Kick-off: compact indoor delivery robot

A rental firm wants a small robot that carries goods through hotels, clinics and offices. It hires units out by the week. They are knocked about, loaded carelessly and repaired in the firm's own workshop. We plan 1,000 a year.

**The job**
- Find its own way through a mapped building, with 15 kg on a flat top at up to 1.0 m/s.
- The load's centre may lie up to 120 mm ahead of or behind the middle.
- The firm's shelves and boxes bolt on with four M6 screws on a 200 mm square. Without them the top is plain.
- Cross 10 mm sills and 5 degree ramps, and stay put on such a ramp if power fails.
- Stop before a descending stair from full speed, on dry or damp floors.

**Size**
- At most 480 mm wide, 520 mm long and 400 mm high, everything included.
- Turn on the spot within a 560 mm circle.
- At most 30 kg empty.

**Energy**
- Five hours of work per charge, and a full charge in under five hours.
- It must use the firm's charging stations. Each is 250 mm high, with two level contacts 14 mm apart, centred 178 mm above the floor. They give 29.4 V and 5 A.

**Hard use**
- Drinks get spilt on top, and floors are mopped.
- One person must be able to roll a dead robot away, even with no battery in it, without opening the body.
- Battery and drive units must be exchangeable without taking the body off.
- An emergency stop, with contacts to IEC 60947-5-1, must be visible from above and reachable while the robot is charging. It must cut drive power and hold the robot.

**Our means**
We have our own assembly hall, machine shop and sheet-metal shop. Regular suppliers cover castings, springs, plastics, electronics, extrusions, rubber, coatings, drives and standard parts.

## Design

**What the floor asks of the drive**

I plan for 25 kg empty. The pieces add up to 26.7 kg without the harness, so I use that figure for loads. With 15 kg aboard it makes 41.7 kg, or 409 N on the floor.

A 5 degree ramp pulls with 409 × sin 5° = 36 N. The sill is harder. A 75 mm caster meeting a 10 mm edge needs a push of 0.93 times its load. With the load in the middle, the front pair carries 116 N, so the push is 108 N.

**Turning inside 560 mm**

Two driven wheels at mid-length steer by their difference in speed. The body is 430 × 444 mm with 104 mm corners. Each corner's arc is centred 149 mm from the middle, so the circle is 2 × (149 + 104) = 507 mm. With the driven axle 150 mm further back, the front corners would sweep about 760 mm.

**Keeping six wheels on the floor**

Four casters and two driven wheels can't all touch an uneven floor if they are fixed. Sprung drive wheels are the usual answer, but their share of the weight doesn't grow with the payload. Set for 120 N on the tyres, they would leave 289 N on the casters when laden. One pair would then need 0.93 × 145 = 134 N of push, more than the whole load on the tyres.

So each side gets a rocker that links the drive wheel and the front caster. It swings on a 10 mm pin between them, level with the axle and 50 mm ahead of it. The body stands on both pins and the rear casters. The tyres carry 120 N empty and 179 N laden. Eight degrees each way give the wheel 11.6 mm against the casters, and rubber buffers end the swing.

The wheel carrier is milled from 6061-T6, because it needs a reamed bore, a saddle and threads on two faces. The arm to the caster is 6 mm steel, laser-cut and bent. Its pivot frame also ties the base plate to the middle plate.

**Torque, brakes and a dead robot**

A bought hub servo with a 130 mm tyre turns at 147 rpm at 1.0 m/s, so it needs no gearbox.

| Case, each wheel | Needed | Available |
|---|---|---|
| Ramp, laden | 18 N × 0.065 m = 1.2 N m | 2.5 N m rated |
| Front casters at a sill, load in the middle | 54 N × 0.065 m = 3.5 N m | 6 N m peak |
| Rear casters at a sill, load 120 mm behind | 94 N × 0.065 m = 6.1 N m | 6 N m peak, too little |

A spring-applied 3 N m brake in each hub closes when power goes. Together they hold 2 × 3 / 0.065 = 92 N, against 36 N on the ramp.

Those brakes also lock a dead robot. A release button lifts them while there is charge. With no battery, a 5 mm key reaches two M6 jack screws through ports in the rear of the shell. Each screw tips its rocker by 4.3 degrees and lifts the tyre 6 mm, so the robot rolls on its casters.

**Seeing out from under a load**

A lidar on top would take up the deck, and goods would hide its view. I put it in a slot from 161 to 210 mm above the floor, where it sees legs over about 255 degrees. The deck's front then needs a post through the slot. At 12 mm across and 60 mm from the lidar's centre, it shades 11 degrees dead ahead. A depth camera behind the low front window covers that gap.

Two cliff sensors read the floor 567 mm ahead of the front casters. Four floor sensors look straight down for tight curves, which are driven at 0.3 m/s. A rear camera watches while the robot reverses.

**Carrying the deck past the slot**

The cap's ribs rest on a 3 mm aluminium deck plate. Two 10 × 40 mm bars on edge carry its front corners back to 16 mm square uprights. With 150 N at the front screw, 209 mm from the side upright, the moment is 31 N m. Where a tapped hole halves the bar's upper part, that gives about 19 MPa.

Below, a 5 mm steel base plate and a 4 mm aluminium middle plate form a stiff box with columns and pivot frames. The steel puts its weight near the floor and takes M4 threads directly.

Payload bolts pass metal sleeves in the cap. Each sleeve lies under a 1.5 mm skin, which is spot-faced away when a shelf is fitted. The skin doesn't come back, so four rubber plugs come with each robot, packed loose and not in the model: the 1.5 mm head fills the spot face, and the stem grips the sleeve's 7 mm bore.

**Shells for 1,000 a year**

At this volume I choose moulds. Vacuum-formed shells would need their lugs, laps and screw bosses glued on. Cap and shell are PC-ABS against knocks, and the shell is painted. The black brow, slot floor and skirt are ABS.

Moulding asks for draft, thin ribs and openings that slides can reach. Brow and skirt shrink enough to shift their screws, so their slots are 6 mm long for M4 and point to the pattern's middle.

Plates and brackets are laser-cut, so their many holes cost no tooling. Bars are sawn and tapped.

**Power, stop and charging**

The pack is 25.2 V and 17.5 Ah, or 441 Wh; 15 Ah would last only 4.9 h down to the last tenth. It slides in from the rear onto a floating socket. One stop contact drops the contactor's coil and the brake coils together; the other tells the controller.

The button stands on a pedestal in the rear panel. Its lowest edge is 271 mm up, clear of a 250 mm station.

The charging head slides 6 mm on two shoulder screws. Its springs have 0.70 N/mm each and are pressed in by 6 to 12 mm, so the pair pushes with 8.4 to 17 N. While the robot charges, the controller has the computer shut down and switches off its 12 V supply, until the pack is full.

Servos, casters, lidar, cameras, driver, computer and switches are bought. Power, controller and lamp boards are our own.

**Leads that move**

Each motor lead leaves through the hollow axle and hangs in a loop that takes the rocker's travel. It snaps into a clip over the hatch in the base plate. Cables from the lower level rise through two grommets behind the slot, outside the scan. Leads to the rear panel are long enough to draw it out and unplug it.

**Building and repairing**

1. Rockers, battery bay, driver and splash walls go on the base plate.
2. The middle plate follows with rear casters and uprights, then lidar and boards.
3. Shell, brow and slot floor are joined aside and lowered on as one body. The skirt comes from below.
4. The hub servos go in from below, then the hatch closes.
5. Charging head, rear panel, deck, cap and battery finish it.

A drive unit comes out the same way: open the hatch, unplug the lead and undo four clamp screws. The battery needs two lid screws.

**Check against the brief**

- **Volume, 1,000 a year:** not shown. Mould costs and our shops' hours per robot have to be worked out.
- **Finding its way:** lidar, cameras and computer are aboard; the software isn't shown and has to be tested in a mapped building.
- **Knocks and careless loading:** not shown. What cap and shell take from a dropped load or a bump has to be worked out and tested.
- **15 kg at 1.0 m/s:** met on torque.
- **Load 120 mm off the middle:** met standing on the level; the rear casters keep 77 − 147 × 70/198 = 25 N with the load forward. Missed in a full brake stop, because the load's inertia alone takes off 50 N even if it lies flat, and more if it stands tall. The body then nods onto its buffers and can throw the goods off, and an emergency stop can't brake more gently with 3 N m in each hub. Facing down a 5 degree ramp uses up the 25 N as well.
- **M6 on a 200 mm square, plain top:** met; when a shelf comes off again, the plugs close the spot-faced holes flush.
- **10 mm sill:** to be tested with the load in the middle. From standstill, both tyres together need a friction of tan 32° = 0.63 at the edge. With the load 120 mm ahead, the front casters ask for 146 / 227 = 0.64. Missed from standstill on a damp floor: at 0.3 the tyres pull 0.3 × 179 = 54 N, half of the 108 N needed with the load in the middle. Missed from standstill with the load 120 mm behind: the rear casters then carry 77 + 147 × 170/198 = 203 N and need 189 N of push, while the tyres carry only about 131 N. Both cases need a run-up, so the controller has to wait for a clear way a run-up's length before each mapped sill, then cross in one go; how fast is to be tested.
- **5 degree ramp, held without power:** met by the brakes, 92 N against 36 N; the tyres' grip on a damp ramp is to be tested.
- **Stairs:** to be tested with the load in the middle. I expect about 340 mm on a dry floor and 525 mm at a friction of 0.3. The latter leaves only 42 mm. Missed on a damp floor with the load 120 mm behind: 0.3 × 131 N slows 41.7 kg at 0.94 m/s², so the stop takes at least 100 + 530 = 630 mm. The sensors see only 567 mm ahead, so the robot can go down the stair.
- **Size:** met, 430 × 472 × 362 mm from bezel to stop button, against 480 × 520 × 400 mm.
- **Turning circle:** met, 507 mm.
- **Mass:** met on paper, 26.7 kg plus harness against 30 kg, though above my 25 kg plan.
- **Five hours:** met on paper, with the 70 W still to be tested. 441 Wh / 70 W = 6.3 h to empty, and 5.7 h down to the last tenth, where a stuck robot shuts off. An ageing pack drops under five hours at 5 / 5.7 = 88% of its capacity, so it has to be exchanged by then.
- **Charge in under five hours:** to be tested. With the 12 V supply off, the 5 V supply takes about 0.2 A of the 5 A, so it's 17.5 Ah / 4.8 A = 3.6 h plus the taper. With both left on, they'd take about 1.2 A, which would make it 4.6 h plus the taper.
- **Charging station:** met for contact height, spacing and clearance.
- **Spills and mopping:** to be tested. The cap laps outside the shell, and a dam rings the lidar. The camera's ports in the front window are open, and have to be sealed round the lenses.
- **Rolling a dead robot:** met on a level floor, by key from outside. Missed at a 10 mm sill, where the locked tyres hang only 6 mm up and catch: the jack screws need travel for 7.5 degrees of swing instead of 4.3, which lifts the tyres just under 11 mm.
- **Battery and drives with the body on:** met.
- **Emergency stop:** met, if the contact block is bought to IEC 60947-5-1; it stands 9 to 23 mm outside the shell. Missed while the release button is latched, as that feeds the brakes past the stop contact: this feed needs a contact of its own on the stop button.

I accept two more weak spots. Changing the lidar means taking the body off. And without springs, sills are felt in the load. There is no bumper either, and that can't stay: feet lie below the lidar's view.

**Next steps**

The changes in steps 1 to 3 aren't in the model that follows yet, and all four steps hold up its release, as do the changes to jack screws, brake release and front window named above.

1. Move both rockers forward, with their drive wheels and casters, and fit weaker hub brakes, until the rear casters stay down in an emergency stop down a ramp with tall goods forward. How far and how weak has to be worked out, within 520 mm of length and the 560 mm circle, contact strip included: the stop button, 245 mm behind the middle, allows 280 − 245 = 35 mm at most, and 2 N m brakes would still hold 2 × 2 / 0.065 = 62 N against 36 N.
2. Work out the damp stop anew for the moved rockers, at least 630 mm, and aim the cliff sensors well past it, counted from the front casters. Test on damp floors, and on a damp ramp with the load behind, where the moved rockers take weight off the tyres.
3. Run a soft contact strip along the front and sides that opens the stop rail; test the blow at full speed. How it passes the depth camera's window, which lies at the height of feet, has to be worked out.
4. Test how fast the run-up at sills has to be.

design.py (build123d, millimetres) builds the pieces and their assembly, and ends with product, the parts list, where each made piece names the folder of its shop programs. Its other words: bodies: what moves as one, the first standing still; joins: how the copies of a body hold; joints: a tree, each at 0 in the pose drawn; stops: copies that meet at the end of a range; followers: pushed along until they touch; rolls: how it runs on the floor; springs: their two ends; cables: drawn only; order: each copy with the way it comes from, and how far; show: about six seconds of the product at work; along: threaded on before the wire is fixed; carries: the load of its use; yearly: how many are made in a year; spec: the ratings, loads, sizes and flows of such a product; drives: what moves each axis; tools: tool points with their payload. Part 1 of 4:

FILE: design.py
"""Compact indoor delivery robot: two hub servos, each on a rocker with its front caster, two rear casters, a lidar in a wrap-around slot and a flat deck.
The front is -Y. Shells and plates have their origin on the robot's upright centre line."""

import functools
import math

from build123d import *


# Outline in plan: bulged ends and sides, joined by round corners
WIDTH, LENGTH = 430, 444
END_R, SIDE_R, CORNER_R = 660, 820, 104

# Heights above the floor
SKIRT_Z, SHELL_Z, RECESS_Z, FLOOR_Z, CEILING_Z, BROW_Z, SEAM_Z, TOP_Z = 25, 39, 152, 161, 210, 266, 338, 362
GAP, SEAM_GAP = 0.4, 0.8

# Mouldings
WALL, CAP_WALL, RIB = 2.5, 3, 1.5
SHELL_WALL, BAND_EXTRA = 4.5, 1  # at the middle plate, and thinner toward both rims; thick enough to fill from one gate
SKIRT_WALL = 3.4
DRAFT, CORE_DRAFT = 0.6, 0.52
SHUT_OFF = 4  # the lean of an edge along which the halves of a mould shut on each other
SLOPE, CORE_SLOPE, SHUT_SLOPE = (math.tan(math.radians(lean)) for lean in (DRAFT, CORE_DRAFT, SHUT_OFF))
INSIDE_R, ROOT_R = WALL / 2, 0.6  # inside corners between walls, and at the roots of ribs and bosses
CAP_EDGE_R, CAP_LEAN = 4.5, 2
LAP_H, LAP_T = 5, 1.6  # the shell laps over the skirt
TONGUE_H, TONGUE_INSET, TONGUE_PLAY = 4, 1.75, 0.3  # and the cap over the shell's tongue, so that a spill runs off outside
GRIP_X, GRIP_W, GRIP_H = 135, 40, 8  # finger notches under the cap's rear corners
BOSS_D, BOSS_H, INSERT_D, INSERT_L = 10, 8, 5, 6  # the hole that the M4x6 heat-set insert is listed for
PILOT_BOSS, PILOT_D, BOSS_DRAFT = 6.4, 2.4, 1  # for 2.9 tapping screws
WELL_D = 15  # cored screw wells
CLEAR = {3: 3.4, 4: 4.5, 5: 5.5, 6: 6.6}  # ISO 273 medium
SCREW_SLOT = 6  # the length of the M4 slots in brow and skirt, which give each screw 1 mm either way
CLINCH_HOLE, CLINCH_SHANK, STANDOFF_HOLE = {3: 4.2, 4: 5.4, 6: 8.7}, 0.9, {3: 4.2, 5: 7.1}
ON_FACE, UNDER_FACE = (Align.CENTER, Align.CENTER, Align.MIN), (Align.CENTER, Align.CENTER, Align.MAX)

# Recess, slot and lamps
RECESS_END, RECESS_R, SLOT_END, SLOT_R = 102, 20, 41, 8
VEE_X, VEE_ANGLE, VEE_NOSE_R, COVE_R = 211, 30, 60, 4
LIP_Z, LIP_STEP = 158, 4.6
LAMP_FRONT, LAMP_RIM = 51, 5
LAMP_W, LAMP_H = RECESS_END - LAMP_RIM - LAMP_FRONT, BROW_Z - RECESS_Z - 2 * LAMP_RIM
LAMP_Y, LAMP_Z = LAMP_FRONT + LAMP_W / 2, (BROW_Z + RECESS_Z) / 2
INDICATOR_W, INDICATOR_H, INDICATOR_R, INDICATOR_DISH = 35, 29, 11, 5
LENS_WALL, LENS_FLANGE, BOND = 2, 3, 0.1
INDICATOR_FLANGE = INDICATOR_W + 10, INDICATOR_H + 5
LENS_DEPTH = 16  # from the outside to the LED board
LAMP_SCREWS, INDICATOR_SCREWS = [(-4, -43), (-4, 43)], [(-16, -27), (16, -27)]
POST_Y, POST_D = -190, 12

# Bezel and its window
BEZEL_TOP_Z, BEZEL_TOP_W, BEZEL_FOOT_W, BEZEL_Y, BEZEL_FACET = 72, 100, 132, -227, 2.5
CHIN_W = 208
WINDOW_W, WINDOW_H, WINDOW_Z, WINDOW_R, WINDOW_Y = 90, 15, 59, 4, -218
PANE_T = 1.5
LENSES_X, LENS_D, PORT_D = (-34, -17, 17, 34), 9, 10  # the depth camera's optics, and their ports in the window

# Rear openings
LID_W, LID_TOP, LID_R = 176, 138, 8
DOCK_W, DOCK_H, DOCK_Z = 54, 28, 178
PANEL_W, PANEL_H, PANEL_Z, PANEL_R = 216, 122, 264, 12

# Frame
BASE_Z, BASE_T, MIDDLE_T, DECK_Z, DECK_T = 30, 5, 4, 344, 3
BASE_TOP, MIDDLE_Z, DECK_TOP = BASE_Z + BASE_T, RECESS_Z - MIDDLE_T, DECK_Z + DECK_T
BASE_INSET, BASE_END, MIDDLE_INSET, DECK_INSET = 6, 210, 5.5, 8
BASE_EDGE = 0.4  # the base plate's outline and openings are chamfered on both faces, for hands and leads
BAR, END_THREAD, END_DRILL = 16, 16, 21  # square columns and uprights, tapped M6
COLUMN_L, UPRIGHT_L = MIDDLE_Z - BASE_TOP, DECK_Z - RECESS_Z
COLUMN_X, COLUMN_Y = 72, 194
SIDE_UPRIGHT, REAR_UPRIGHT = (111, 61), (88, 175)
BAR_PIN, BAR_PIN_DEPTH = (5, 5), 6.5  # a dowel beside the end screw clocks each bar
RAIL_AT, RAIL_TURN, RAIL_W, RAIL_H, RAIL_L = (127, 61), 10, 10, 40, 345  # under the deck plate, from beside each side upright
RAIL_TAIL, RAIL_HOLES, RAIL_THREAD, RAIL_DRILL = 121, (-209, -104, 0, 112), 12, 16  # along the rail from there
PAYLOAD_PITCH, DECK_HATCH = 200, 130  # four M6 round a service opening
# A metal sleeve stands over each payload nut, under a skin that is spot-faced away where a shelf is fitted. An ISO 7089 washer, 1.6 thick, takes the skin's place,
# so that the bolts of a shelf or a lifting eye clamp only metal: 107 MPa under the washer at 9.6 N m
SLEEVE_D, SLEEVE_BORE, SLEEVE_EDGE, SLEEVE_PLAY, PAYLOAD_BOSS, SKIN_T = 14, 7, 0.3, 0.4, 18, 1.5
SLEEVE_L = TOP_Z - SKIN_T - DECK_TOP
HATCH, HATCH_Y, COVER, COVER_T, COVER_PITCH = (132, 54), -33, (200, 80), 2, (140, 66)  # under the plugs and the fuses
LID_SCREW_Z = (BASE_TOP + MIDDLE_Z) / 2
PANEL_SCREW_PITCH = 96
TAB_W, TAB_T = 16, 2.4  # the cap's rear tabs
PANEL_BACK = REAR_UPRIGHT[1] + BAR / 2 + TAB_T
CAP_RIBS_X, CAP_RIBS_Y = (-155, -78, -28, 28, 78, 155), (-160, -80, 0, 80, 160)
STUD_X, STUD_Y, STUD_Z = 140, 125, DECK_TOP + 4


def pair(*spots):
    """Each spot and its mirror image on the other side."""
    return [(side * x, y) for x, y in spots for side in (1, -1)]


def four(x, y):
    return pair((x, -y), (x, y))


def spots(places, offsets, z=0.0):
    """Each offset at each place."""
    return [place * Pos(x, y, z) for place in places for x, y in offsets]


def in_plan(places):
    return [(place.position.X, place.position.Y) for place in places]


def flipped(places):
    return [place * Rot(180, 0, 0) for place in places]


def behind_vee(x, depth):
    """The spot that lies so deep behind the slot's back wall, square to it from x."""
    a = math.radians(VEE_ANGLE)
    return x - depth * math.sin(a), SLOT_END - (VEE_X - x) * math.tan(a) + depth * math.cos(a)


# Fastenings of the mouldings
SKIRT_SCREWS = four(104, 198) + four(197, 76)
SKIRT_FLANGE = 14
BROW_LUGS = [(60, -203, -85), (165, -170, -45), (198, -20, 0)]  # x, y and the way to the wall
SHELL_LUGS = [(191, 125, 10), (128, 193, 75)]
TOWERS = pair(behind_vee(60, 9), behind_vee(150, 9))
FLOOR_LUG_X, FLOOR_LUG_L = (100, 190), 26
FLOOR_RIBS_X = (-155, -100, -60, 60, 100, 155)
BROW_SCREWS = pair(*(lug[:2] for lug in BROW_LUGS))
SHELL_SCREWS = pair(*(lug[:2] for lug in SHELL_LUGS))
FLOOR_SCREWS = pair(*(behind_vee(x, FLOOR_LUG_L) for x in FLOOR_LUG_X))
PANEL_SCREWS = four(REAR_UPRIGHT[0], PANEL_SCREW_PITCH / 2)
PAYLOAD_POINTS = four(PAYLOAD_PITCH / 2, PAYLOAD_PITCH / 2)

# Drive wheels: hub servos, each clamped in a carrier
WHEEL_D, WHEEL_W, TRACK = 130, 44, 340
AXLE_Z = WHEEL_D / 2
AXLE_D, AXLE_FLATS, JOURNAL_D, RIM_D, STATOR_D, STACK = 16, 13, 17, 106, 90, 18
POLES, TEETH = 20, 18
BRAKE_D, BRAKE_LINING, BRAKE_GAP = 92, 1.5, 0.2  # the spring-applied brake in each hub, released
MOTOR_PLUG = 28, 16
LEAD_WAY, LEAD_WAY_X, LEAD_WAY_Z = MOTOR_PLUG[0] + 6, 78, 90  # the lead's latching plug passes base plate and splash wall either way round
CARRIER_W, CARRIER_L, CARRIER_H, CARRIER_R, CARRIER_Y = 28, 96, 46, 3, -16
CLAMP_L, CLAMP_H, CLAMP_R, CLAMP_GAP, CLAMP_PITCH = 44, 20, 3, 1, (15, 28)  # its four screws are tightened crosswise to 3.5 N m
CLAMP_BORE_D, CLAMP_BORE_H, CLAMP_THREAD, CLAMP_DRILL = 9.5, 11, 13, 17
SADDLE_W, SADDLE_H = AXLE_D + 0.1, (AXLE_FLATS - CLAMP_GAP) / 2
EDGE = 0.5  # lead-in chamfers

# Casters: the front ones on the rockers, the rear ones in seats under the middle plate; at a 10 mm sill they need a push of 0.93 times their load
CASTER_AT, CASTER_D, CASTER_W, CASTER_H, TRAIL = (125, 128), 75, 24, 100, 20
CASTER_PLATE, CASTER_PLATE_T, CASTER_PITCH, CASTER_HOLE, CASTER_SWING = 60, 2.5, 46, 120, 5
SEAT_T, SEAT_SPAN, SEAT_L, SEAT_W, SEAT_PITCH = 3, 72, 118, 62, (102, 22)
SEAT_H = MIDDLE_Z - SEAT_T - CASTER_H
CASTERS = four(*CASTER_AT)
SEATS = [Location((x, y, MIDDLE_Z), (180, 0, 90)) for x, y in pair(CASTER_AT)]
SEAT_HOLES = four(SEAT_PITCH[0] / 2, SEAT_PITCH[1] / 2)

# Rockers: on each side the carrier and an arm link the drive wheel with the front caster, and swing on a pin between the two, level with the axle.
# The body stands on both pins and the rear casters, so the tyres take their share of the payload.
# All six wheels stay down with the payload's centre from 150 ahead of the middle to the deck's rear edge, and laden in a start of 2.1 m/s2 or a stop of 3.0
ROCKER_X, PIVOT_Y, ROCK = CASTER_AT[0], -50, 8  # 8 degrees each way give the wheel 11.6 of travel against the casters
PIVOT_D, PIVOT_L, PIVOT_PRESS = 10, 40, 0.02  # ISO 2338 pin
BUSH_D, BUSH_L, BUSH_FLANGE, BUSH_FLANGE_T, BUSH_PLAY, BUSH_PRESS = 12, 12, 18, 1, 0.1, 0.03  # flanged plain bearings as sold: the bore closes to D11 as they are pressed in
FRAME_W, FRAME_T, FRAME_R, FRAME_BAR, FRAME_PIN_X = 42, 20, 1, 13, 14  # the pivot's frame stands between base plate and middle plate
FRAME_WINDOW, FRAME_WINDOW_R = (CARRIER_W + 2 * BUSH_FLANGE_T + 0.2, COLUMN_L - 2 * FRAME_BAR), 6.5
ARM_T, ARM_NECK, ARM_FLARE, ARM_TAIL, ARM_TAIL_H = 6, -70, -95, 51, 30
ARM_SCREWS, ARM_THREAD, ARM_DRILL = (PIVOT_Y, 0), 12, 16
BUFFER_D, BUFFER_L, BUFFER_THREAD = 20, 30, 7  # rubber buffers under the middle plate end the swing
CARRIER_Z = CASTER_H - CARRIER_H
CLAMP_Z = AXLE_Z + CLAMP_GAP / 2 - CARRIER_Z  # the step for the clamp, above the carrier's underside
BUFFER_REACH = (MIDDLE_Z - BUFFER_L - AXLE_Z - (CASTER_H + ARM_T - AXLE_Z) / math.cos(math.radians(ROCK))) / math.tan(math.radians(ROCK)) - BUFFER_D / 2
PIVOTS = pair((ROCKER_X, PIVOT_Y))
BUFFERS = pair(*((ROCKER_X, PIVOT_Y + way * BUFFER_REACH) for way in (-1, 1)))

# Jack screws, for a robot without power: turned home with a 5 mm key through the rear of the shell, each pushes its rocker's tail with 150 N at most
# and lifts the braked tyre 6 off the floor, so that the robot rolls on its four casters
JACK_Z, JACK_L, JACK_TRAVEL, JACK_SWING, JACK_PORT = 124, 120, 12, 4.3, 9  # the port is smaller than the screw's head
JACK_Y = CASTER_AT[1] + SEAT_SPAN / 2 + SEAT_T + JACK_TRAVEL

# Splash walls between the wheels and the electrics, from column to column
SPLASH_T, SPLASH_H, SPLASH_X, SPLASH_KNEE, SPLASH_SCREWS = 2, 87, 101, 62, (35, 75)
SPLASH_STEP, SPLASH_END = SPLASH_X - COLUMN_X + BAR / 2, COLUMN_Y + BAR / 2 - 1

# Battery, its bay and the power electrics
BATTERY_W, BATTERY_L, BATTERY_H = 116, 186, 90
BAY_T, BAY_W, BAY_H, BAY_L, BAY_FOOT, BAY_WALL_W, BAY_WALL_FOOT = 1.5, 117, 94, 134, 18, 110, 14
BAY_FOOT_L = 66  # the feet end ahead of the rear casters
PAD, PAD_R, PAD_T, PAD_SQUEEZE, PAD_X = (20, 60), 3, 6, 2, 45  # foam on the bay's roof and in the lid holds the pack down and home
BAY_Y = COLUMN_Y + BAR / 2 - BATTERY_L
BAY_HOLES = pair((BAY_W / 2 + 12, 16), (BAY_W / 2 + 12, BAY_FOOT_L - 12))
BAY_WALL_HOLES = pair((38, -9.5))
PLUG_Z, PLUG_W, PLUG_H, PLUG_PITCH = 16, 26, 12, 42  # the battery's socket
PLUG_NOSE, PLUG_BACK, PLUG_SHROUD, PIN_D, PIN_PITCH = 16, 14, 9.5, 4.5, 12  # its two shrouded pins
PLUG_FLOAT, PLUG_LEAD, PLUG_EAR_T, PLUG_SHOULDER = 1, 2, 2.5, 5  # it floats on two shoulder screws, and the pack's funnel leads it in
DRIVER_Y, DRIVER_SIZE, DRIVER_PITCH = -114, (116, 97, 31), (104, 85)
MOTOR_PLUG_X, SIGNAL_PLUG = 30, (14, 42)  # its motor sockets, and those for CAN and brakes on its top
CONTACTOR_AT, FUSE_AT, UNIT_PITCH, UNIT_EAR_T = (82, -44), (-82, -44), 46, 4
FUSE_PITCH, FUSE_WINDOW = 9, (18, 30)  # the three fuses look down through the base plate
RESISTOR_AT, RESISTOR_PITCH = (88, 35), 28

# Boards and sensors
BOARD_T, BOARD_HOLE, BOARD_MARGIN, STANDOFF_L = 1.6, 3.2, 4, 10
CONTROLLER, CONTROLLER_Y, COMPUTER, COMPUTER_Y = (100, 70), 5, (100, 80), 94
POWER_BOARD, POWER_AT = (104, 68), (136, 126)
SIDE_BOARD, FRONT_BOARD, FRONT_BOARD_Y = (30, 96), (42, 30), -17
BOARD_Z = MIDDLE_Z + STANDOFF_L
LIDAR_Y, LIDAR_D, LIDAR_H, LIDAR_BASE_H = -130, 76, 41, 19
LIDAR_PITCH, LIDAR_PIN_Y, LIDAR_EAR, LIDAR_PLATE_D, LIDAR_PLATE_T, LIDAR_WAY = 40, 27, 47, 70, 3, 16
DOWEL_D, DOWEL_L, DOWEL_OUT, DOWEL_PRESS, DOWEL_FIT, DOWEL_PLAY = 3, 8, 3, 0.03, 0.05, 0.25
LIDAR_DAM = 3  # keeps a spill in the slot out of the lidar's opening
LIDAR_Z = RECESS_Z + LIDAR_PLATE_T
CAMERA_SIZE, CAMERA_Y, CAMERA_PITCH = (90, 25, 25), -190, 45  # the back of a D435 depth camera
ANGLE_T, ANGLE_FOOT, ANGLE_SCREW = 2, 24, 15  # the bent brackets
CAMERA_ANGLE_W, CAMERA_ANGLE_H, CAMERA_ANGLE_PITCH = 60, 35, 36
# Two cliff sensors read the range to the floor 567 ahead of the front casters; the controller takes the inertial sensor's pitch off it, so a sill or a ramp is no drop.
# From top speed, with 0.1 s of reaction and on the brakes alone, the robot stops in 340 at a friction of 0.6 and in 525 at 0.3, empty or with the load in the middle.
# With the load 120 behind, it takes at least 630 at 0.3, which is more than the sensors see
CLIFF_AT, CLIFF_TILT, CLIFF_TURN, CLIFF_SIZE, CLIFF_PITCH = (110, -114), 23, 8, (35, 19, 13), 24
CLIFF_BOSS, CLIFF_RISE, CLIFF_ANGLE_W, CLIFF_ANGLE_H, CLIFF_PORT, CLIFF_PORT_Y = 9, 18, 38, 26, (26, 42), -69  # the port passes the whole beam
CLIFFS = [Location((side * CLIFF_AT[0], CLIFF_AT[1], CEILING_Z + WALL + CLIFF_BOSS), (0, 0, side * CLIFF_TURN)) for side in (1, -1)]
# Four floor sensors look straight down through the base plate, 87 ahead of each front caster and 99 ahead of each tyre.
# They guard tight curves and floor that the cliff sensors haven't passed over; there the robot runs at 0.3 m/s, and stops in 70
EYE_BEARINGS, EYE_SIZE, EYE_PITCH, EYE_EAR_T, EYE_PORT = ((0, 67), (115, 69)), (14, 9, 8), 22, 2.5, 6  # degrees outward and distance from the caster's pivot
EYES = [Location((side * CASTER_AT[0], -CASTER_AT[1], BASE_TOP), (0, 0, side * bearing)) * Pos(0, -reach) for bearing, reach in EYE_BEARINGS for side in (1, -1)]
GROMMETS, GROMMET_HOLE = pair((84, 48)), 26
CLIP_HOLE = 9
HOLDER_X, HOLDER_YS, HOLDER_DROP = 48, (-108, -45), 18  # cable holders under the middle plate
EYE_HOLDERS = (97, -178), (165, -90)  # and over the front wheel wells
LEAD_D, LEAD_CLIP_Z, LEAD_CLIP_REACH = 7, 85, 28  # each motor's lead snaps into a clip that reaches from the bay's front wall over the hatch
ANTENNAS = pair((165, -75))

# Charging head, from the face of its bracket
DOCK_Y, DOCK_TRAVEL, DOCK_PIN_X, DOCK_PIN_D, DOCK_REACH = 176, 6, 50, 6, 30  # ISO 7379 shoulder screws
DOCK_STANDOFF_L = 10  # each shoulder seats on a steel standoff in the bracket, which takes all 7.5 of full thread beyond the undercut
DOCK_FLANGE_W, DOCK_FLANGE_T, DOCK_NOSE, DOCK_SLEEVE_D = 116, 3, 25, 12  # pressed home, the contacts still stand 4 outside the shell
DOCK_BORE = 6.3  # at the flange; both sleeves guide alike, so that the head doesn't cock
DOCK_ANGLE_H, DOCK_ANGLE_PITCH, DOCK_SWITCH_HOLE = 38, 70, 10.2
CONTACT_T, CONTACT_W, CONTACT_PITCH, CONTACT_FOOT, CONTACT_SCREW_X, CONTACT_BOSS = 1, 9, 14, 16, 35, 6
CONTACT_HOLE, CONTACT_EYE, CONTACT_EYE_X = 3.6, 1.8, 40.5  # the wire is soldered into the eye
DOCK_SPRING_D, DOCK_SPRING_WIRE, DOCK_SPRING_COILS, DOCK_SPRING_FREE = 16, 1.2, 8, 33
DOCK_SPRING_L, CONTACT_SPAN = DOCK_REACH - DOCK_FLANGE_T, DOCK_W + 0.8

# Switch panel, from its middle; 22.3 hole to IEC 60947-5-1. The stop button stands on a pedestal:
# its whole mushroom is 9 to 23 proud of the shell, in sight from above, and passes over a dock 250 high
STOP_AT, STOP_HOLE, PEDESTAL, PEDESTAL_H, PEDESTAL_R = (0, 27), 22.3, (54, 52), 26, 8
SWITCH_AT, RELEASE_AT, SWITCH_HOLE = (-66, -14), (-66, -42), 19.2  # power switch and brake release
SOCKET_AT, SOCKET_HOLE = (66, -28), 16.2  # GX16
SPEAKER_AT, EAR_PITCH, EAR_BOSS, EAR_T = (-60, 27), 48, 8, 3  # speaker and rear camera have the same ears
REAR_CAMERA_AT, REAR_CAMERA = (0, -28), (38, 18, 16)
STOP_RIB_X, STOP_RIB_H = 31, 16  # ribs that carry a blow on the stop button to the panel's rim
VENT_X, VENT_L, VENT_W, VENT_PITCH, VENTS = 57, 40, 3, 7, 7


# ---------------------------------------------------------------- outlines

def plan(inset=0.0, z=0.0):
    """The body's outline, so far inside the shell's face and at that height."""
    end, side = Vector(0, LENGTH / 2 - END_R), Vector(WIDTH / 2 - SIDE_R, 0)
    a, b, c = END_R - CORNER_R, SIDE_R - CORNER_R, (side - end).length
    corner = end + (side - end).normalized().rotate(Axis.Z, -math.degrees(math.acos((a * a + c * c - b * b) / (2 * a * c)))) * a
    p, q = (corner + (corner - centre).normalized() * (CORNER_R - inset) for centre in (side, end))
    with BuildSketch(Plane.XY.offset(z)) as outline:
        with BuildLine():
            spots = [(p.X, -p.Y), (p.X, p.Y), (q.X, q.Y), (-q.X, q.Y), (-p.X, p.Y), (-p.X, -p.Y), (-q.X, -q.Y), (q.X, -q.Y)]
            for start, stop, radius in zip(spots, spots[1:] + spots[:1], (SIDE_R, CORNER_R, END_R, CORNER_R) * 2):
                RadiusArc(start, stop, inset - radius)
        make_face()
    return outline.sketch


def drum(*levels):
    """A solid of the body's outline through (height, inset) levels."""
    with BuildPart() as solid:
        loft([plan(inset, z) for z, inset in levels], ruled=True)
    return solid.part


def vee(depth, z):
    """All that lies behind the slot's back wall, from so deep behind its face."""
    a = math.radians(VEE_ANGLE)
    apex, reach = SLOT_END - VEE_X * math.tan(a) + depth / math.cos(a), WIDTH / 2 + 30
    with BuildSketch(Plane.XY.offset(z)) as outline:
        Polygon((0, apex), (reach, apex + reach * math.tan(a)), (reach, LENGTH), (-reach, LENGTH), (-reach, apex + reach * math.tan(a)), align=None)
        fillet(outline.vertices().sort_by(Axis.Y)[0], VEE_NOSE_R - depth)
    return outline.sketch


def recess(plane, grow=0.0):
    """The black recess from the side."""
    with BuildSketch(plane) as outline:
        with Locations((RECESS_END + grow, LAMP_Z)):
            RectangleRounded(LENGTH, BROW_Z - RECESS_Z + 2 * grow, RECESS_R + grow, align=(Align.MAX, Align.CENTER))
    return outline.sketch


def lamp(plane, grow=0.0):
    """A side light about its middle: square toward the front, round toward the rear."""
    with BuildSketch(plane) as outline:
        Rectangle(LAMP_W + 2 * grow, LAMP_H + 2 * grow)
        fillet(outline.vertices().group_by(Axis.X)[-1], RECESS_R - LAMP_RIM + grow)
        fillet(outline.vertices().group_by(Axis.X)[0], max(1.5 + grow, 0.5))
    return outline.sketch


def indicator(plane, grow=0.0, top=0.0):
    """The indicator, hanging from the origin: two slopes that run into a round tip."""
    drop = INDICATOR_H - INDICATOR_R
    lean = math.acos(INDICATOR_R / math.hypot(INDICATOR_W / 2, drop)) - math.atan2(drop, INDICATOR_W / 2)
    r = INDICATOR_R + grow
    x, y = r * math.cos(lean), -drop - r * math.sin(lean)
    half = x + (top - y) * math.tan(lean)
    with BuildSketch(plane) as outline:
        with BuildLine():
            Polyline((x, y), (half, top), (-half, top), (-x, y))
            ThreePointArc((-x, y), (0, -drop - r), (x, y))
        make_face()
    return outline.sketch


def bezel(y, grow=0.0, foot=SKIRT_Z):
    """The bezel's trapezoid from the front."""
    lean = math.atan2((BEZEL_FOOT_W - BEZEL_TOP_W) / 2, BEZEL_TOP_Z - SHELL_Z)
    top = BEZEL_TOP_Z + grow
    half = lambda z: BEZEL_TOP_W / 2 + (BEZEL_TOP_Z - z) * math.tan(lean) + grow / math.cos(lean)
    with BuildSketch(Plane.XZ.offset(-y)) as outline:
        Polygon((-half(foot), foot), (half(foot), foot), (half(top), top), (-half(top), top), align=None)
        fillet(outline.vertices().group_by(Axis.Y)[-1], 6 + grow)
    return outline.sketch


def bezel_notch(grow=0.0):
    """The bezel's notch in the shell, which sweeps out into the shell's lower edge."""
    with BuildSketch(Plane.XZ.offset(LENGTH / 2 + 5)) as outline:
        add(Plane.XZ.to_local_coords(bezel(0, grow).face()))
        with Locations((0, SKIRT_Z)):
            Rectangle(BEZEL_FOOT_W + 40, SHELL_Z + grow - SKIRT_Z, align=(Align.CENTER, Align.MIN))
        fillet(outline.vertices().group_by(Axis.Y)[1].sort_by(Axis.X)[1:3], 7 - grow)
    return outline.sketch


def rounded(plane, w, h, r):
    with BuildSketch(plane) as outline:
        RectangleRounded(w, h, r)
    return outline.sketch


def rear(y, z):
    """A plane that faces the rear, at that height on the centre plane."""
    return Plane((0, y, z), x_dir=(-1, 0, 0), z_dir=(0, 1, 0))


def brow_inset(z):
    """The brow leans in below its top edge by the draft."""
    return 0.2 + (BROW_Z - z) * SLOPE


def post(d, h, draft=DRAFT):
    """A drafted round boss that stands on the origin, d across at its root."""
    with BuildPart() as boss:
        Cone(d / 2, d / 2 - h * math.tan(math.radians(draft)), h, align=ON_FACE)
    return boss.part


def pilot_boss(h):
    """A boss for a tapping screw, cored from its free end."""
    with BuildPart() as boss:
        add(post(PILOT_BOSS, h, BOSS_DRAFT))
        with Locations(Location((0, 0, h), (180, 0, 0))):
            add(post(PILOT_D, h - 1, BOSS_DRAFT), mode=Mode.SUBTRACT)
    return boss.part


def screw_slots(places, z):
    """Slots that point to the middle of their pattern, so that a large moulding stays centred however far it has shrunk."""
    middle = sum(y for _, y in places) / len(places)
    with BuildSketch(Plane.XY.offset(z)) as slots:
        with Locations(*(Location((x, y), math.degrees(math.atan2(y - middle, x))) for x, y in places)):
            SlotOverall(SCREW_SLOT, CLEAR[4])
    return slots.sketch


def flat_at(shapes, z):
    """Those of the edges or faces that lie flat at that height."""
    return shapes.filter_by(lambda shape: abs(shape.center().Z - z) < 1e-3 and shape.bounding_box().size.Z < 1e-3)


# ---------------------------------------------------------------- mouldings

def lug(length, boss):
    """A drafted tab along +X round a screw at the origin, with two gussets; with a boss, it takes an insert."""
    with BuildPart() as tab:
        with BuildSketch():
            Circle(BOSS_D / 2 + 2)
            Rectangle(length, BOSS_D + 4, align=(Align.MIN, Align.CENTER))
        extrude(amount=WALL)
        for side in (1, -1):
            y = side * (BOSS_D / 2 + 1)
            with BuildSketch(Plane.XY.offset(WALL)):
                with Locations((length / 2 + 2, y)):
                    Rectangle(length - 4, RIB)
            with BuildSketch(Plane.XY.offset(WALL + BOSS_H)):
                with Locations((length * 0.75, y)):
                    Rectangle(length / 2, RIB - 0.3)
            loft(ruled=True)
        if boss:
            add(post(BOSS_D - 1, BOSS_H))
        Cylinder((INSERT_D if boss else CLEAR[4]) / 2, 3 * BOSS_H, mode=Mode.SUBTRACT)
    return tab.part


def shell_room(upper):
    """The inside of the shell, drafted from the middle plate toward a rim; the lower rim laps over the skirt."""
    end = SEAM_Z + TONGUE_H if upper else SHELL_Z + LAP_H
    core = lambda wall: drum((RECESS_Z, wall), (end, wall - abs(end - RECESS_Z) * CORE_SLOPE))
    with BuildPart() as room:
        add(core(SHELL_WALL))
        if upper:  # the band over the brow is thicker
            with BuildSketch(Plane.YZ):
                Polygon((-LENGTH, RECESS_Z), (RECESS_END - RECESS_R - 2, RECESS_Z), (RECESS_END - RECESS_R - 6, end), (-LENGTH, end), align=None)
            extrude(amount=WIDTH, both=True, mode=Mode.SUBTRACT)
            add(core(SHELL_WALL + BAND_EXTRA))
        else:
            add(drum((end, LAP_T + 0.1), (SHELL_Z, LAP_T)))
    return room.part


def shell_openings():
    """What the two slides clear in the shell's wall: recess and bezel notch; battery door, charging head, switch panel, finger notches and the ports for the jack screws."""
    with BuildPart() as cuts:
        extrude(recess(Plane.YZ, GAP), amount=WIDTH, both=True)
        extrude(bezel_notch(), amount=-20)
        inside = LENGTH / 2 - 20
        extrude(rounded(rear(inside, (LID_TOP + SKIRT_Z) / 2), LID_W + 2 * GAP, LID_TOP - SKIRT_Z + 2 * GAP, LID_R + GAP), amount=25)
        extrude(rounded(rear(inside, DOCK_Z), DOCK_W + 5, DOCK_H + 2, 2), amount=25)
        extrude(rounded(rear(inside, PANEL_Z), PANEL_W + 2 * GAP, PANEL_H + 2 * GAP, PANEL_R + GAP), amount=25)
        for side in (1, -1):
            extrude(rounded(rear(inside - 15, SEAM_Z).shift_origin((side * GRIP_X, inside - 15, SEAM_Z)), GRIP_W, 2 * GRIP_H, 3), amount=40)
        with Locations(*spots([rear(inside - 5, JACK_Z).location], pair((ROCKER_X, 0)))):
            Cone(JACK_PORT / 2 - 0.2, JACK_PORT / 2 + 0.2, 20, align=ON_FACE)
    return cuts.part


@functools.cache
def make_body_shell():
    """The white upper band and lower shell, which are one behind the side lights."""
    with BuildPart() as lugs:
        for spots, z, boss in ((BROW_LUGS, BROW_Z + GAP, True), (SHELL_LUGS, RECESS_Z, False)):
            with Locations(*(Location((side * x, y, z), (0, 0, 90 - side * (90 - way))) for x, y, way in spots for side in (1, -1))):
                add(lug(20, boss))
        add(drum((SHELL_Z, 1), (SEAM_Z, 1)), mode=Mode.INTERSECT)
    with BuildPart() as shell:
        extrude(plan(0, SHELL_Z), amount=SEAM_Z - SHELL_Z)
        extrude(plan(TONGUE_INSET, SEAM_Z), amount=TONGUE_H)
        add(shell_room(True), mode=Mode.SUBTRACT)
        add(shell_room(False), mode=Mode.SUBTRACT)
        add(shell_openings(), mode=Mode.SUBTRACT)
        add(lugs.part)
    return shell.part


def cap_room():
    rim, under = SEAM_Z + SEAM_GAP, TOP_Z - CAP_WALL
    with BuildPart() as room:
        add(drum((rim, CAP_WALL + 0.3), (under, CAP_WALL + CAP_LEAN)))
        fillet(room.faces().sort_by(Axis.Z)[-1].edges(), CAP_EDGE_R - CAP_WALL)
        add(drum((rim, TONGUE_INSET - TONGUE_PLAY), (rim + TONGUE_H, TONGUE_INSET - TONGUE_PLAY + 0.1)))
    return room.part


@functools.cache
def make_deck_cap():
    """The deck: its ribs lie on the deck plate, its rim laps over the shell's tongue."""
    rim, under = SEAM_Z + SEAM_GAP, TOP_Z - CAP_WALL
    with BuildPart() as ribs:
        for z, t in ((under + 1, RIB + 0.3), (DECK_TOP, RIB)):
            with BuildSketch(Plane.XY.offset(z)):
                Rectangle(t, LENGTH + 10)
        loft(ruled=True)
    with BuildPart() as grid:
        with Locations(*((x, 0) for x in CAP_RIBS_X), *(Location((0, y, 0), (0, 0, 90)) for y in CAP_RIBS_Y)):
            add(ribs.part)
        add(drum((DECK_Z, 2), (TOP_Z, CAP_WALL + 1)), mode=Mode.INTERSECT)
    with BuildPart() as cap:
        add(drum((rim, 0), (TOP_Z, CAP_LEAN)))
        fillet(cap.faces().sort_by(Axis.Z)[-1].edges(), CAP_EDGE_R)
        add(cap_room(), mode=Mode.SUBTRACT)
        add(grid.part)
        # Bosses for the ball studs
        with Locations(*(Location((x, y, under), (180, 0, 0)) for x, y in four(STUD_X, STUD_Y))):
            add(post(BOSS_D - 1, under - STUD_Z))
            Cylinder(INSERT_D / 2, under - STUD_Z, align=ON_FACE, mode=Mode.SUBTRACT)
        # Seats for the payload sleeves, each closed by the skin
        with Locations(*(Location((x, y, under), (180, 0, 0)) for x, y in PAYLOAD_POINTS)):
            add(post(PAYLOAD_BOSS, under - DECK_TOP))
        with Locations(*((x, y, DECK_TOP) for x, y in PAYLOAD_POINTS)):
            add(post(SLEEVE_D + SLEEVE_PLAY, SLEEVE_L), mode=Mode.SUBTRACT)
        # Two tabs that the switch panel's upper screws lock
        screw_z = PANEL_Z + PANEL_SCREW_PITCH / 2
        for side in (1, -1):
            for z in (under, screw_z - 7):
                with BuildSketch(Plane.XY.offset(z)):
                    with Locations((side * REAR_UPRIGHT[0], PANEL_BACK - TAB_T / 2 + 0.1)):
                        Rectangle(TAB_W + 2 * (z - screw_z) * SLOPE, TAB_T - 0.45 + 2 * (z - screw_z) * SLOPE)
            loft(ruled=True)
        with BuildSketch(rear(PANEL_BACK, screw_z)):
            with Locations(*pair((REAR_UPRIGHT[0], 0))):
                Circle(CLEAR[4] / 2)
        extrude(amount=2 * TAB_T, both=True, mode=Mode.SUBTRACT)
    return cap.part


def behind_lean(y, z):
    """All that lies behind a face across the robot, which passes through y and z and leans forward on its way up."""
    with BuildPart() as block:
        with BuildSketch(Plane.YZ):
            Polygon((y + z * SHUT_SLOPE, 0), (LENGTH, 0), (LENGTH, TOP_Z), (y - (TOP_Z - z) * SHUT_SLOPE, TOP_Z), align=None)
        extrude(amount=WIDTH, both=True)
    return block.part


def brow_room():
    """The inside of the brow. Under the ceiling, the front of each side light's rim is drafted downward, back to a leaning line on which the mould parts."""
    foot, wall = RECESS_Z - 1, brow_inset(CEILING_Z) + WALL
    with BuildPart() as room:
        add(drum((foot, wall - (CEILING_Z - foot) * SLOPE), (CEILING_Z, wall)))
        add(behind_lean(SLOT_END, CEILING_Z), mode=Mode.SUBTRACT)
        add(drum((foot, brow_inset(foot) + WALL), (BROW_Z + 1, brow_inset(BROW_Z + 1) + WALL)))
    return room.part


def brow_notch():
    with BuildPart() as notch:
        extrude(indicator(Plane.XZ.offset(LENGTH / 2).shift_origin((0, -LENGTH / 2, BROW_Z)), top=1), amount=8, both=True)
    return notch.part


def brow_wells():
    """The hollows of the six screw wells."""
    with BuildPart() as wells:
        with Locations(*((x, y, CEILING_Z) for x, y in BROW_SCREWS)):
            add(post(WELL_D - 4, BROW_Z + GAP - WALL - CEILING_Z))
    return wells.part


def brow_ceiling(z0, z1):
    """The slot's ceiling, which reaches over the towers behind the back wall."""
    with BuildPart() as ceiling:
        with BuildSketch(Plane.XY.offset(z0)):
            with Locations((0, SLOT_END)):
                Rectangle(WIDTH + 20, LENGTH, align=(Align.CENTER, Align.MAX))
            add(vee(17, 0), mode=Mode.SUBTRACT)
        extrude(amount=z1 - z0)
    return ceiling.part


@functools.cache
def make_brow():
    """The black brow with the slot's ceiling, and at each end the rim of a side light."""
    outside = drum((RECESS_Z, brow_inset(RECESS_Z)), (BROW_Z, brow_inset(BROW_Z)))
    with BuildPart() as hollow:
        add(brow_room())
        add(brow_ceiling(CEILING_Z, CEILING_Z + WALL), mode=Mode.SUBTRACT)
    with BuildPart() as brow:
        add(outside)
        extrude(recess(Plane.YZ), amount=WIDTH, both=True, mode=Mode.INTERSECT)
        add(hollow.part, mode=Mode.SUBTRACT)
        with BuildSketch(Plane.YZ):
            with Locations((SLOT_END, CEILING_Z)):
                RectangleRounded(LENGTH, CEILING_Z, SLOT_R, align=Align.MAX)
        extrude(amount=WIDTH, both=True, mode=Mode.SUBTRACT)
        extrude(lamp(Plane.YZ.shift_origin((0, LAMP_Y, LAMP_Z))), amount=WIDTH, both=True, mode=Mode.SUBTRACT)
        add(brow_notch(), mode=Mode.SUBTRACT)
        fillet(flat_at(brow.edges(), CEILING_Z + WALL).filter_by(GeomType.CIRCLE).filter_by(lambda e: e.radius > VEE_NOSE_R), INSIDE_R)
        # Screw wells up to the shell's lugs, bosses over the floor's towers and the hole for the post
        with Locations(*((x, y, CEILING_Z + WALL) for x, y in BROW_SCREWS)):
            add(post(WELL_D, BROW_Z + GAP - CEILING_Z - WALL))
        fillet([wire.edge() for wire in flat_at(brow.faces(), CEILING_Z + WALL)[0].inner_wires()], INSIDE_R)
        add(brow_wells(), mode=Mode.SUBTRACT)
        extrude(screw_slots(BROW_SCREWS, BROW_Z + GAP), amount=-2 * WALL, mode=Mode.SUBTRACT)
        with Locations(*((x, y, CEILING_Z) for x, y in TOWERS)):
            add(post(BOSS_D - 1, BOSS_H))
            Cylinder(INSERT_D / 2, BOSS_H, align=ON_FACE, mode=Mode.SUBTRACT)
        with Locations((0, POST_Y, CEILING_Z)):
            Cylinder(POST_D / 2 + 1, 4 * WALL, mode=Mode.SUBTRACT)
        # Bosses for the cliff sensors' brackets, and a port in the ceiling for each beam
        with Locations(*spots(CLIFFS, pair((CLIFF_PITCH / 2, ANGLE_SCREW)), -CLIFF_BOSS)):
            add(pilot_boss(CLIFF_BOSS))
        for place in spots(CLIFFS, [(0, CLIFF_PORT_Y)], -CLIFF_BOSS):
            extrude(rounded(Plane(place), *CLIFF_PORT, 4), amount=-WALL, mode=Mode.SUBTRACT)
    return brow.part


def floor_room():
    """The floor's hollow underside between its ribs, and the hollows of its towers."""
    under = FLOOR_Z - WALL
    with BuildSketch() as rib:
        Polygon((-RIB / 2 + 0.1, RECESS_Z), (RIB / 2 - 0.1, RECESS_Z), (RIB / 2, under), (-RIB / 2, under), align=None)
        with Locations((0, under)):
            Rectangle(3 * RIB, WALL, align=(Align.CENTER, Align.MIN))
        fillet(rib.vertices().group_by(Axis.Y)[1].sort_by(Axis.X)[1:3], ROOT_R)
    with BuildPart() as back:
        with Locations((0, 0, under)):
            Box(WIDTH + 80, 2 * LENGTH + 20, WALL, align=ON_FACE)
        loft([vee(0.8, RECESS_Z), vee(0.6, under)], ruled=True)
        fillet(flat_at(back.faces(), under)[0].inner_wires()[0].edges().filter_by(lambda e: e.center().Y < 0), ROOT_R)
    with BuildPart() as room:
        loft([plan(0.4 + WALL + 0.2 * rise, RECESS_Z + (LIP_Z - WALL - RECESS_Z) * rise) for rise in (0, 0.5, 1)])
        fillet(flat_at(room.edges(), LIP_Z - WALL), INSIDE_R)
        loft([plan(LIP_STEP + WALL + 0.2 * rise, LIP_Z - WALL + (FLOOR_Z - LIP_Z) * rise) for rise in (0, 0.5, 1)])
        fillet(flat_at(room.edges(), under), INSIDE_R)
        add(back.part, mode=Mode.SUBTRACT)
        with BuildSketch(Plane.XZ):
            with Locations(*((x, 0) for x in FLOOR_RIBS_X)):
                add(rib.sketch)
        extrude(amount=LENGTH, both=True, mode=Mode.SUBTRACT)
        with Locations(*((x, y, RECESS_Z) for x, y in TOWERS)):
            add(post(WELL_D - 4, CEILING_Z - WALL - RECESS_Z))
    return room.part


@functools.cache
def make_slot_floor():
    """The slot's floor with its stepped lip and the V-shaped back wall."""
    lean = (CEILING_Z - RECESS_Z) * SLOPE
    with BuildPart() as step:
        with Locations((0, 0, RECESS_Z)):
            Box(WIDTH + 80, 2 * LENGTH + 20, FLOOR_Z - RECESS_Z, align=ON_FACE)
        loft([vee(0, RECESS_Z), vee(lean, CEILING_Z)], ruled=True)
        fillet(step.faces().filter_by(Plane.XY).sort_by(Axis.Z)[1].inner_wires()[0].edges().filter_by(lambda e: e.center().Y < 0), COVE_R)
        add(drum((RECESS_Z, LIP_STEP), (CEILING_Z, LIP_STEP + lean)), mode=Mode.INTERSECT)
    with BuildPart() as floor:
        add(drum((RECESS_Z, 0.4), (LIP_Z, 0.6)))
        fillet(floor.faces().sort_by(Axis.Z)[-1].edges(), 2)
        with BuildSketch(Plane.YZ):
            Polygon((SLOT_END - GAP, RECESS_Z), (LENGTH, RECESS_Z), (LENGTH, LIP_Z), (SLOT_END - GAP - 0.1, LIP_Z), align=None)
        extrude(amount=WIDTH, both=True, mode=Mode.SUBTRACT)
        add(step.part)
        loft([vee(2 + 2 * lean, RECESS_Z), vee(2 + lean, CEILING_Z)], ruled=True, mode=Mode.SUBTRACT)
        # Towers up to the brow and lugs on the middle plate
        with Locations(*((x, y, RECESS_Z) for x, y in TOWERS)):
            add(post(WELL_D, CEILING_Z - RECESS_Z))
            Cylinder(CLEAR[4] / 2, CEILING_Z, mode=Mode.SUBTRACT)
        with Locations(*(Location((x, y, RECESS_Z), (0, 0, math.copysign(VEE_ANGLE, x) - 90)) for x, y in FLOOR_SCREWS)):
            add(lug(FLOOR_LUG_L - 2, False))
        add(floor_room(), mode=Mode.SUBTRACT)
        with Locations((0, LIDAR_Y, FLOOR_Z)):
            add(post(LIDAR_D + 7, LIDAR_DAM, 2 * BOSS_DRAFT))
            Cone(LIDAR_D / 2 + 1.4, LIDAR_D / 2 + 1.6, 4 * WALL, mode=Mode.SUBTRACT)
        with Locations((0, POST_Y, FLOOR_Z)):
            CounterSinkHole(POST_D / 2 + 1, POST_D / 2 + 2.5, 2 * WALL, 90)
    return floor.part


def chin(z, front, width=CHIN_W, tail=1):
    """In plan: the bezel's foot, which runs out into the skirt on both sides."""
    x, y = BEZEL_FOOT_W / 2 + 1, -BASE_END - 1
    with BuildSketch(Plane.XY.offset(z)) as outline:
        Polygon((x, front), (width / 2, y), (width / 2, y + tail), (-width / 2, y + tail), (-width / 2, y), (-x, front), align=None)
    return outline.sketch


def skirt_pocket():
    """The hollow of the bezel, open below and behind, beside and under the window's tunnel."""
    sill, head, front = WINDOW_Z - WINDOW_H / 2 - WALL, WINDOW_Z + WINDOW_H / 2 - 1, BEZEL_Y + 3
    with BuildPart() as pocket:
        loft([bezel(front, -GAP - BEZEL_FACET - 2, SKIRT_Z - 1), bezel(-LENGTH / 2, -GAP - WALL, SKIRT_Z - 1), bezel(-BASE_END + 10, -GAP - WALL, SKIRT_Z - 1)], ruled=True)
        with BuildSketch(Plane.YZ):
            Polygon((front, SKIRT_Z - 1), (0, SKIRT_Z - 1), (0, head), (front + 0.6, head), align=None)
        extrude(amount=WIDTH / 2, both=True, mode=Mode.INTERSECT)
        with BuildSketch(Plane.XZ):
            half, lean = WINDOW_W / 2 + 1.6, (head - sill) * SHUT_SLOPE
            Polygon((-half, sill), (half, sill), (half + lean, head), (-half - lean, head), align=None)
        extrude(amount=LENGTH, mode=Mode.SUBTRACT)
        loft([chin(z, front + cut, CHIN_W - 22 - 2 * cut, 12) for z, cut in ((SKIRT_Z - 1, 0.3), (SHELL_Z - 4.5, 1))], ruled=True)
        with Locations(*((x, y, SKIRT_Z) for x, y in SKIRT_SCREWS)):
            add(post(WELL_D - 5, BASE_Z - WALL - SKIRT_Z))
    return pocket.part


def skirt_window():
    with BuildPart() as tunnel:
        loft([rounded(rear(y, WINDOW_Z), WINDOW_W - shrink, WINDOW_H - shrink, WINDOW_R - shrink / 2) for y, shrink in ((BEZEL_Y, 0), (WINDOW_Y + 1, 1))], ruled=True)
    return tunnel.part


def skirt_gap():
    """The battery's way out, between the skirt's two leaning ends."""
    half, lean = LID_W / 2 + GAP, (SHELL_Z + LAP_H - SKIRT_Z) * SHUT_SLOPE
    with BuildPart() as gap:
        with BuildSketch(Plane.XZ):
            Polygon((-half, SKIRT_Z), (half, SKIRT_Z), (half + lean, SHELL_Z + LAP_H), (-half - lean, SHELL_Z + LAP_H), align=None)
        extrude(amount=-LENGTH)
    return gap.part

@functools.cache
def make_skirt():
    """The black skirt, which rises at the front into the bezel and ends on both sides of the battery lid."""
    ledge, lip, inner = SHELL_Z - GAP, SHELL_Z + LAP_H - 1, 0.6 + SKIRT_WALL
    with BuildPart() as hood:
        loft([bezel(BEZEL_Y, -GAP - BEZEL_FACET), bezel(-LENGTH / 2, -GAP), bezel(-BASE_END - 1, -GAP)], ruled=True)
        with BuildSketch(Plane.YZ):
            seat = lambda z: (WINDOW_Y - (z - WINDOW_Z) * SLOPE, z)
            Polygon((-BASE_END - 1, SKIRT_Z), (0, SKIRT_Z), (0, BEZEL_TOP_Z), seat(BEZEL_TOP_Z), seat(lip + 2), (-BASE_END - 2, ledge), align=None)
            Polygon((BEZEL_Y, SKIRT_Z), (BEZEL_Y + 1.5, SKIRT_Z), (BEZEL_Y, SKIRT_Z + 1.5), align=None)
        extrude(amount=WIDTH / 2, both=True, mode=Mode.SUBTRACT)
    with BuildPart() as sweeps:
        add(drum((ledge, 0.6), (lip, 0.7)))
        extrude(bezel_notch(-GAP), amount=-20, mode=Mode.INTERSECT)
    with BuildPart() as room:
        add(drum((SKIRT_Z + SKIRT_WALL, inner + 0.9), (lip, inner)))
        fillet(flat_at(room.edges(), SKIRT_Z + SKIRT_WALL), SKIRT_WALL / 2)
    with BuildPart() as skirt:
        add(drum((SKIRT_Z, 1.4), (ledge, 0.6)))
        fillet(skirt.faces().sort_by(Axis.Z)[0].edges(), 2)
        add(sweeps.part)
        loft([chin(z, y) for z, y in ((SKIRT_Z, BEZEL_Y + 2), (SKIRT_Z + 1.5, BEZEL_Y + 0.5), (ledge - BEZEL_FACET, BEZEL_Y + 0.5), (ledge, -LENGTH / 2))], ruled=True)
        add(drum((ledge, LAP_T + 0.4), (lip, LAP_T + 0.5)))
        add(room.part, mode=Mode.SUBTRACT)
        add(drum((SKIRT_Z, SKIRT_FLANGE + 0.2), (SKIRT_Z + SKIRT_WALL, SKIRT_FLANGE)), mode=Mode.SUBTRACT)
        with Locations(*((x, y, SKIRT_Z) for x, y in in_plan(EYES[:2]))):  # the front floor sensors look past the flange
            Cone(EYE_PORT / 2 + 1, EYE_PORT / 2 + 1.1, SKIRT_WALL, align=ON_FACE, mode=Mode.SUBTRACT)
        add(hood.part)
        # Cups for the screws, and the way out for the battery
        with Locations(*((x, y, SKIRT_Z) for x, y in SKIRT_SCREWS)):
            add(post(WELL_D - 1, BASE_Z - SKIRT_Z))
        extrude(screw_slots(SKIRT_SCREWS, SKIRT_Z), amount=BASE_Z - SKIRT_Z, mode=Mode.SUBTRACT)
        add(skirt_gap(), mode=Mode.SUBTRACT)
        add(skirt_pocket(), mode=Mode.SUBTRACT)
        add(skirt_window(), mode=Mode.SUBTRACT)
    return skirt.part


def curved(radius, crest, depth):
    """The body's curve as a cover sees it whose Z points outward: all that lies deeper than depth under the face. crest: its highest (x, z)."""
    reach, (x, z), r = PANEL_W / 2 + 20, crest, radius - depth
    low = z - radius + math.sqrt(r * r - reach * reach)
    with BuildPart() as inside:
        with BuildSketch(Plane.XZ):
            with BuildLine():
                ThreePointArc((x - reach, low), (x, z - depth), (x + reach, low))
                Polyline((x + reach, low), (x + reach, low - 50), (x - reach, low - 50), (x - reach, low))
            make_face()
        extrude(amount=PANEL_H, both=True)
    return inside.part


def side_face(depth):
    return curved(SIDE_R - brow_inset(LAMP_Z), (-LAMP_Y, 0), depth)


def front_face(depth):
    return curved(END_R - brow_inset(BROW_Z), (0, 0), depth)


SIDE_BOARD_Z = -LENS_DEPTH - 4


def side_lens_room():
    with BuildPart() as room:
        loft([lamp(Plane.XY, -LENS_WALL - 0.6), lamp(Plane.XY.offset(SIDE_BOARD_Z), -LENS_WALL - 0.2)], ruled=True)
        add(side_face(LENS_WALL), mode=Mode.INTERSECT)
    return room.part


@functools.cache
def make_side_lens():
    """Opal lens, flush with the brow, with a flange behind it and two bosses for its LED board. Z points outward."""
    with BuildPart() as flange:
        extrude(lamp(Plane.XY, LENS_FLANGE - GAP), amount=SIDE_BOARD_Z)
        add(side_face(WALL + BOND), mode=Mode.INTERSECT)
        add(side_face(WALL + BOND + LENS_WALL), mode=Mode.SUBTRACT)
    with BuildPart() as bosses:
        with Locations(*(Location((x, y, 0), (180, 0, 0)) for x, y in LAMP_SCREWS)):
            add(pilot_boss(-SIDE_BOARD_Z))
        add(side_face(LENS_WALL - 0.5), mode=Mode.INTERSECT)
    with BuildPart() as lens:
        loft([lamp(Plane.XY, -GAP), lamp(Plane.XY.offset(SIDE_BOARD_Z), 0)], ruled=True)
        add(side_face(0), mode=Mode.INTERSECT)
        add(side_face(WALL + 1), mode=Mode.SUBTRACT)
        add(flange.part)
        add(side_lens_room(), mode=Mode.SUBTRACT)
        add(bosses.part)
    return lens.part


def indicator_dish():
    with BuildPart() as dish:
        loft([indicator(Plane.XY, -1.4, -1.2), indicator(Plane.XY.offset(-INDICATOR_DISH), -5.5, -2.4)], ruled=True)
    return dish.part


@functools.cache
def make_indicator_lens():
    """Dished opal lens that hangs from the brow's top edge, with a flange and two bosses behind. Z points outward."""
    back, seat = -INDICATOR_DISH - LENS_WALL, -WALL - BOND
    with BuildPart() as flange:
        with BuildSketch():
            RectangleRounded(*INDICATOR_FLANGE, 3, align=(Align.CENTER, Align.MAX))
        extrude(amount=back)
        add(front_face(-seat), mode=Mode.INTERSECT)
        add(front_face(LENS_WALL - seat), mode=Mode.SUBTRACT)
    with BuildPart() as lens:
        loft([indicator(Plane.XY.offset(-0.2), -GAP, -0.2), indicator(Plane.XY.offset(seat - 1), -0.2, -0.1)], ruled=True)
        add(flange.part)
        loft([indicator(Plane.XY.offset(seat - 1), -1.5, -0.2), indicator(Plane.XY.offset(back), -4, -0.6)], ruled=True)
        add(indicator_dish(), mode=Mode.SUBTRACT)
        with Locations(*(Location((x, y, seat - 1), (180, 0, 0)) for x, y in INDICATOR_SCREWS)):
            add(pilot_boss(LENS_DEPTH + seat - 1))
    return lens.part


def pane_outline():
    with BuildSketch() as outline:
        RectangleRounded(WINDOW_W + 6, WINDOW_H + 5, WINDOW_R)
        with Locations(*((x, 0) for x in LENSES_X)):
            Circle(PORT_D / 2, mode=Mode.SUBTRACT)
    return outline.sketch


@functools.cache
def make_sensor_window():
    with BuildPart() as pane:
        extrude(pane_outline(), amount=PANE_T)
    return pane.part


def rear_face(y, depth):
    return curved(END_R, (0, LENGTH / 2 - y), depth)


def pedestal(wall):
    """The stop button's pedestal in the tray, or the hollow behind it, so far inside its faces."""
    with BuildPart() as block:
        for z, cut in ((0, wall), (PEDESTAL_H + WALL - wall, wall + 0.7)):
            with BuildSketch(Plane.XY.offset(z)):
                with Locations(STOP_AT):
                    RectangleRounded(PEDESTAL[0] - 2 * cut, PEDESTAL[1] - 2 * cut, PEDESTAL_R - cut)
        loft(ruled=True)
        fillet(block.faces().sort_by(Axis.Z)[-1].edges(), WALL + 1 - wall)
    return block.part


def panel_room():
    deep = LENGTH / 2 - PANEL_BACK + 2
    with BuildPart() as room:
        loft([rounded(Plane.XY.offset(z), PANEL_W - 2 * cut, PANEL_H - 2 * cut, PANEL_R - cut) for z, cut in ((WALL, WALL + 1), (deep, WALL))], ruled=True)
        fillet(room.faces().sort_by(Axis.Z)[0].edges(), 1.5)
        add(pedestal(0), mode=Mode.SUBTRACT)
        fillet(flat_at(room.faces(), WALL)[0].inner_wires()[0].edges(), INSIDE_R)
    return room.part


def panel_rib(length):
    with BuildPart() as rib:
        for z, cut in ((0, 0), (-STOP_RIB_H, 0.4)):
            with BuildSketch(Plane.XY.offset(z)):
                Rectangle(RIB - cut, length - 2 * cut)
        loft(ruled=True)
    return rib.part


EARED_UNITS = [Pos(*SPEAKER_AT) * Rot(0, 0, 90), Pos(*REAR_CAMERA_AT)]
EARS = spots(EARED_UNITS, pair((EAR_PITCH / 2, 0)))


@functools.cache
def make_switch_panel():
    """A recessed tray for switches, charging socket, speaker and rear camera, with vents and the stop button's pedestal. Z points to the rear."""
    deep = LENGTH / 2 - PANEL_BACK + 2
    with BuildPart() as panel:
        loft([rounded(Plane.XY.offset(z), PANEL_W - 2 * cut, PANEL_H - 2 * cut, PANEL_R - cut) for z, cut in ((0, 1), (deep, 0))], ruled=True)
        add(rear_face(PANEL_BACK, 0.3), mode=Mode.INTERSECT)
        add(panel_room(), mode=Mode.SUBTRACT)
        with Locations(*pair((REAR_UPRIGHT[0], -PANEL_SCREW_PITCH / 2))):
            Cylinder(4, TAB_T, align=UNDER_FACE)
        with Locations(*flipped(EARS)):
            add(pilot_boss(EAR_BOSS))
        with Locations(*pair((STOP_RIB_X, 0))):
            add(panel_rib(PANEL_H - 4))
        fillet([edge for wire in flat_at(panel.faces(), 0)[0].inner_wires() for edge in wire.edges()], ROOT_R)
        add(pedestal(WALL), mode=Mode.SUBTRACT)
        with Locations((*STOP_AT, PEDESTAL_H)):
            Cylinder(STOP_HOLE / 2, WALL, align=ON_FACE, mode=Mode.SUBTRACT)
        with BuildSketch():
            with Locations(*PANEL_SCREWS):
                Circle(CLEAR[4] / 2)
            for spot, d in ((SWITCH_AT, SWITCH_HOLE), (RELEASE_AT, SWITCH_HOLE), (SOCKET_AT, SOCKET_HOLE)):
                with Locations(spot):
                    Circle(d / 2)
            with Locations(REAR_CAMERA_AT):
                RectangleRounded(REAR_CAMERA[0] + 2 * GAP, REAR_CAMERA[1] + 2 * GAP, 3)
            with Locations((VENT_X, STOP_AT[1])):
                with GridLocations(0, VENT_PITCH, 1, VENTS):
                    SlotOverall(VENT_L, VENT_W)
            with Locations(SPEAKER_AT):
                Circle(1.5)
                for ring in (1, 2):
                    with PolarLocations(6.5 * ring, 6 * ring):
                        Circle(1.5)
        extrude(amount=2 * WALL, both=True, mode=Mode.SUBTRACT)
    return panel.part


LID_Y, LID_H = COLUMN_Y + BAR / 2, LID_TOP - SKIRT_Z
LID_Z = LID_TOP - LID_H / 2
LID_SCREWS = pair((COLUMN_X, LID_SCREW_Z - LID_Z))
LID_RIM, PAD_SEAT = 5.5, PAD_T - PAD_SQUEEZE


def lid_outline(z, cut, foot_r=1):
    with BuildSketch(Plane.XY.offset(z)) as outline:
        Rectangle(LID_W - 2 * cut, LID_H - 2 * cut)
        fillet(outline.vertices().group_by(Axis.Y)[-1], LID_R - cut)
        fillet(outline.vertices().group_by(Axis.Y)[0], foot_r)
    return outline.sketch


def lid_pocket(side, wall):
    """A finger pocket, whose back carries a pad: from outside, or so far inside its wall."""
    with BuildPart() as pocket:
        for z, grow in ((PAD_SEAT + wall, 1 - wall), (LENGTH / 2 - LID_Y, 1.4 - wall)):
            with BuildSketch(Plane.XY.offset(z)):
                with Locations((side * PAD_X, 0)):
                    RectangleRounded(PAD[0] + 2 * grow, PAD[1] + 2 * grow, 4 + grow)
        loft(ruled=True)
    return pocket.part


def lid_wells():
    with BuildPart() as wells:
        add([lid_pocket(side, WALL) for side in (1, -1)])
        fillet(flat_at(wells.edges(), PAD_SEAT + WALL), INSIDE_R)
        with Locations(*(Location((x, y, LENGTH / 2 - LID_Y), (180, 0, 0)) for x, y in LID_SCREWS)):
            add(post(WELL_D - 4, LENGTH / 2 - LID_Y - WALL))
        fillet(flat_at(wells.edges(), WALL), ROOT_R)
    return wells.part
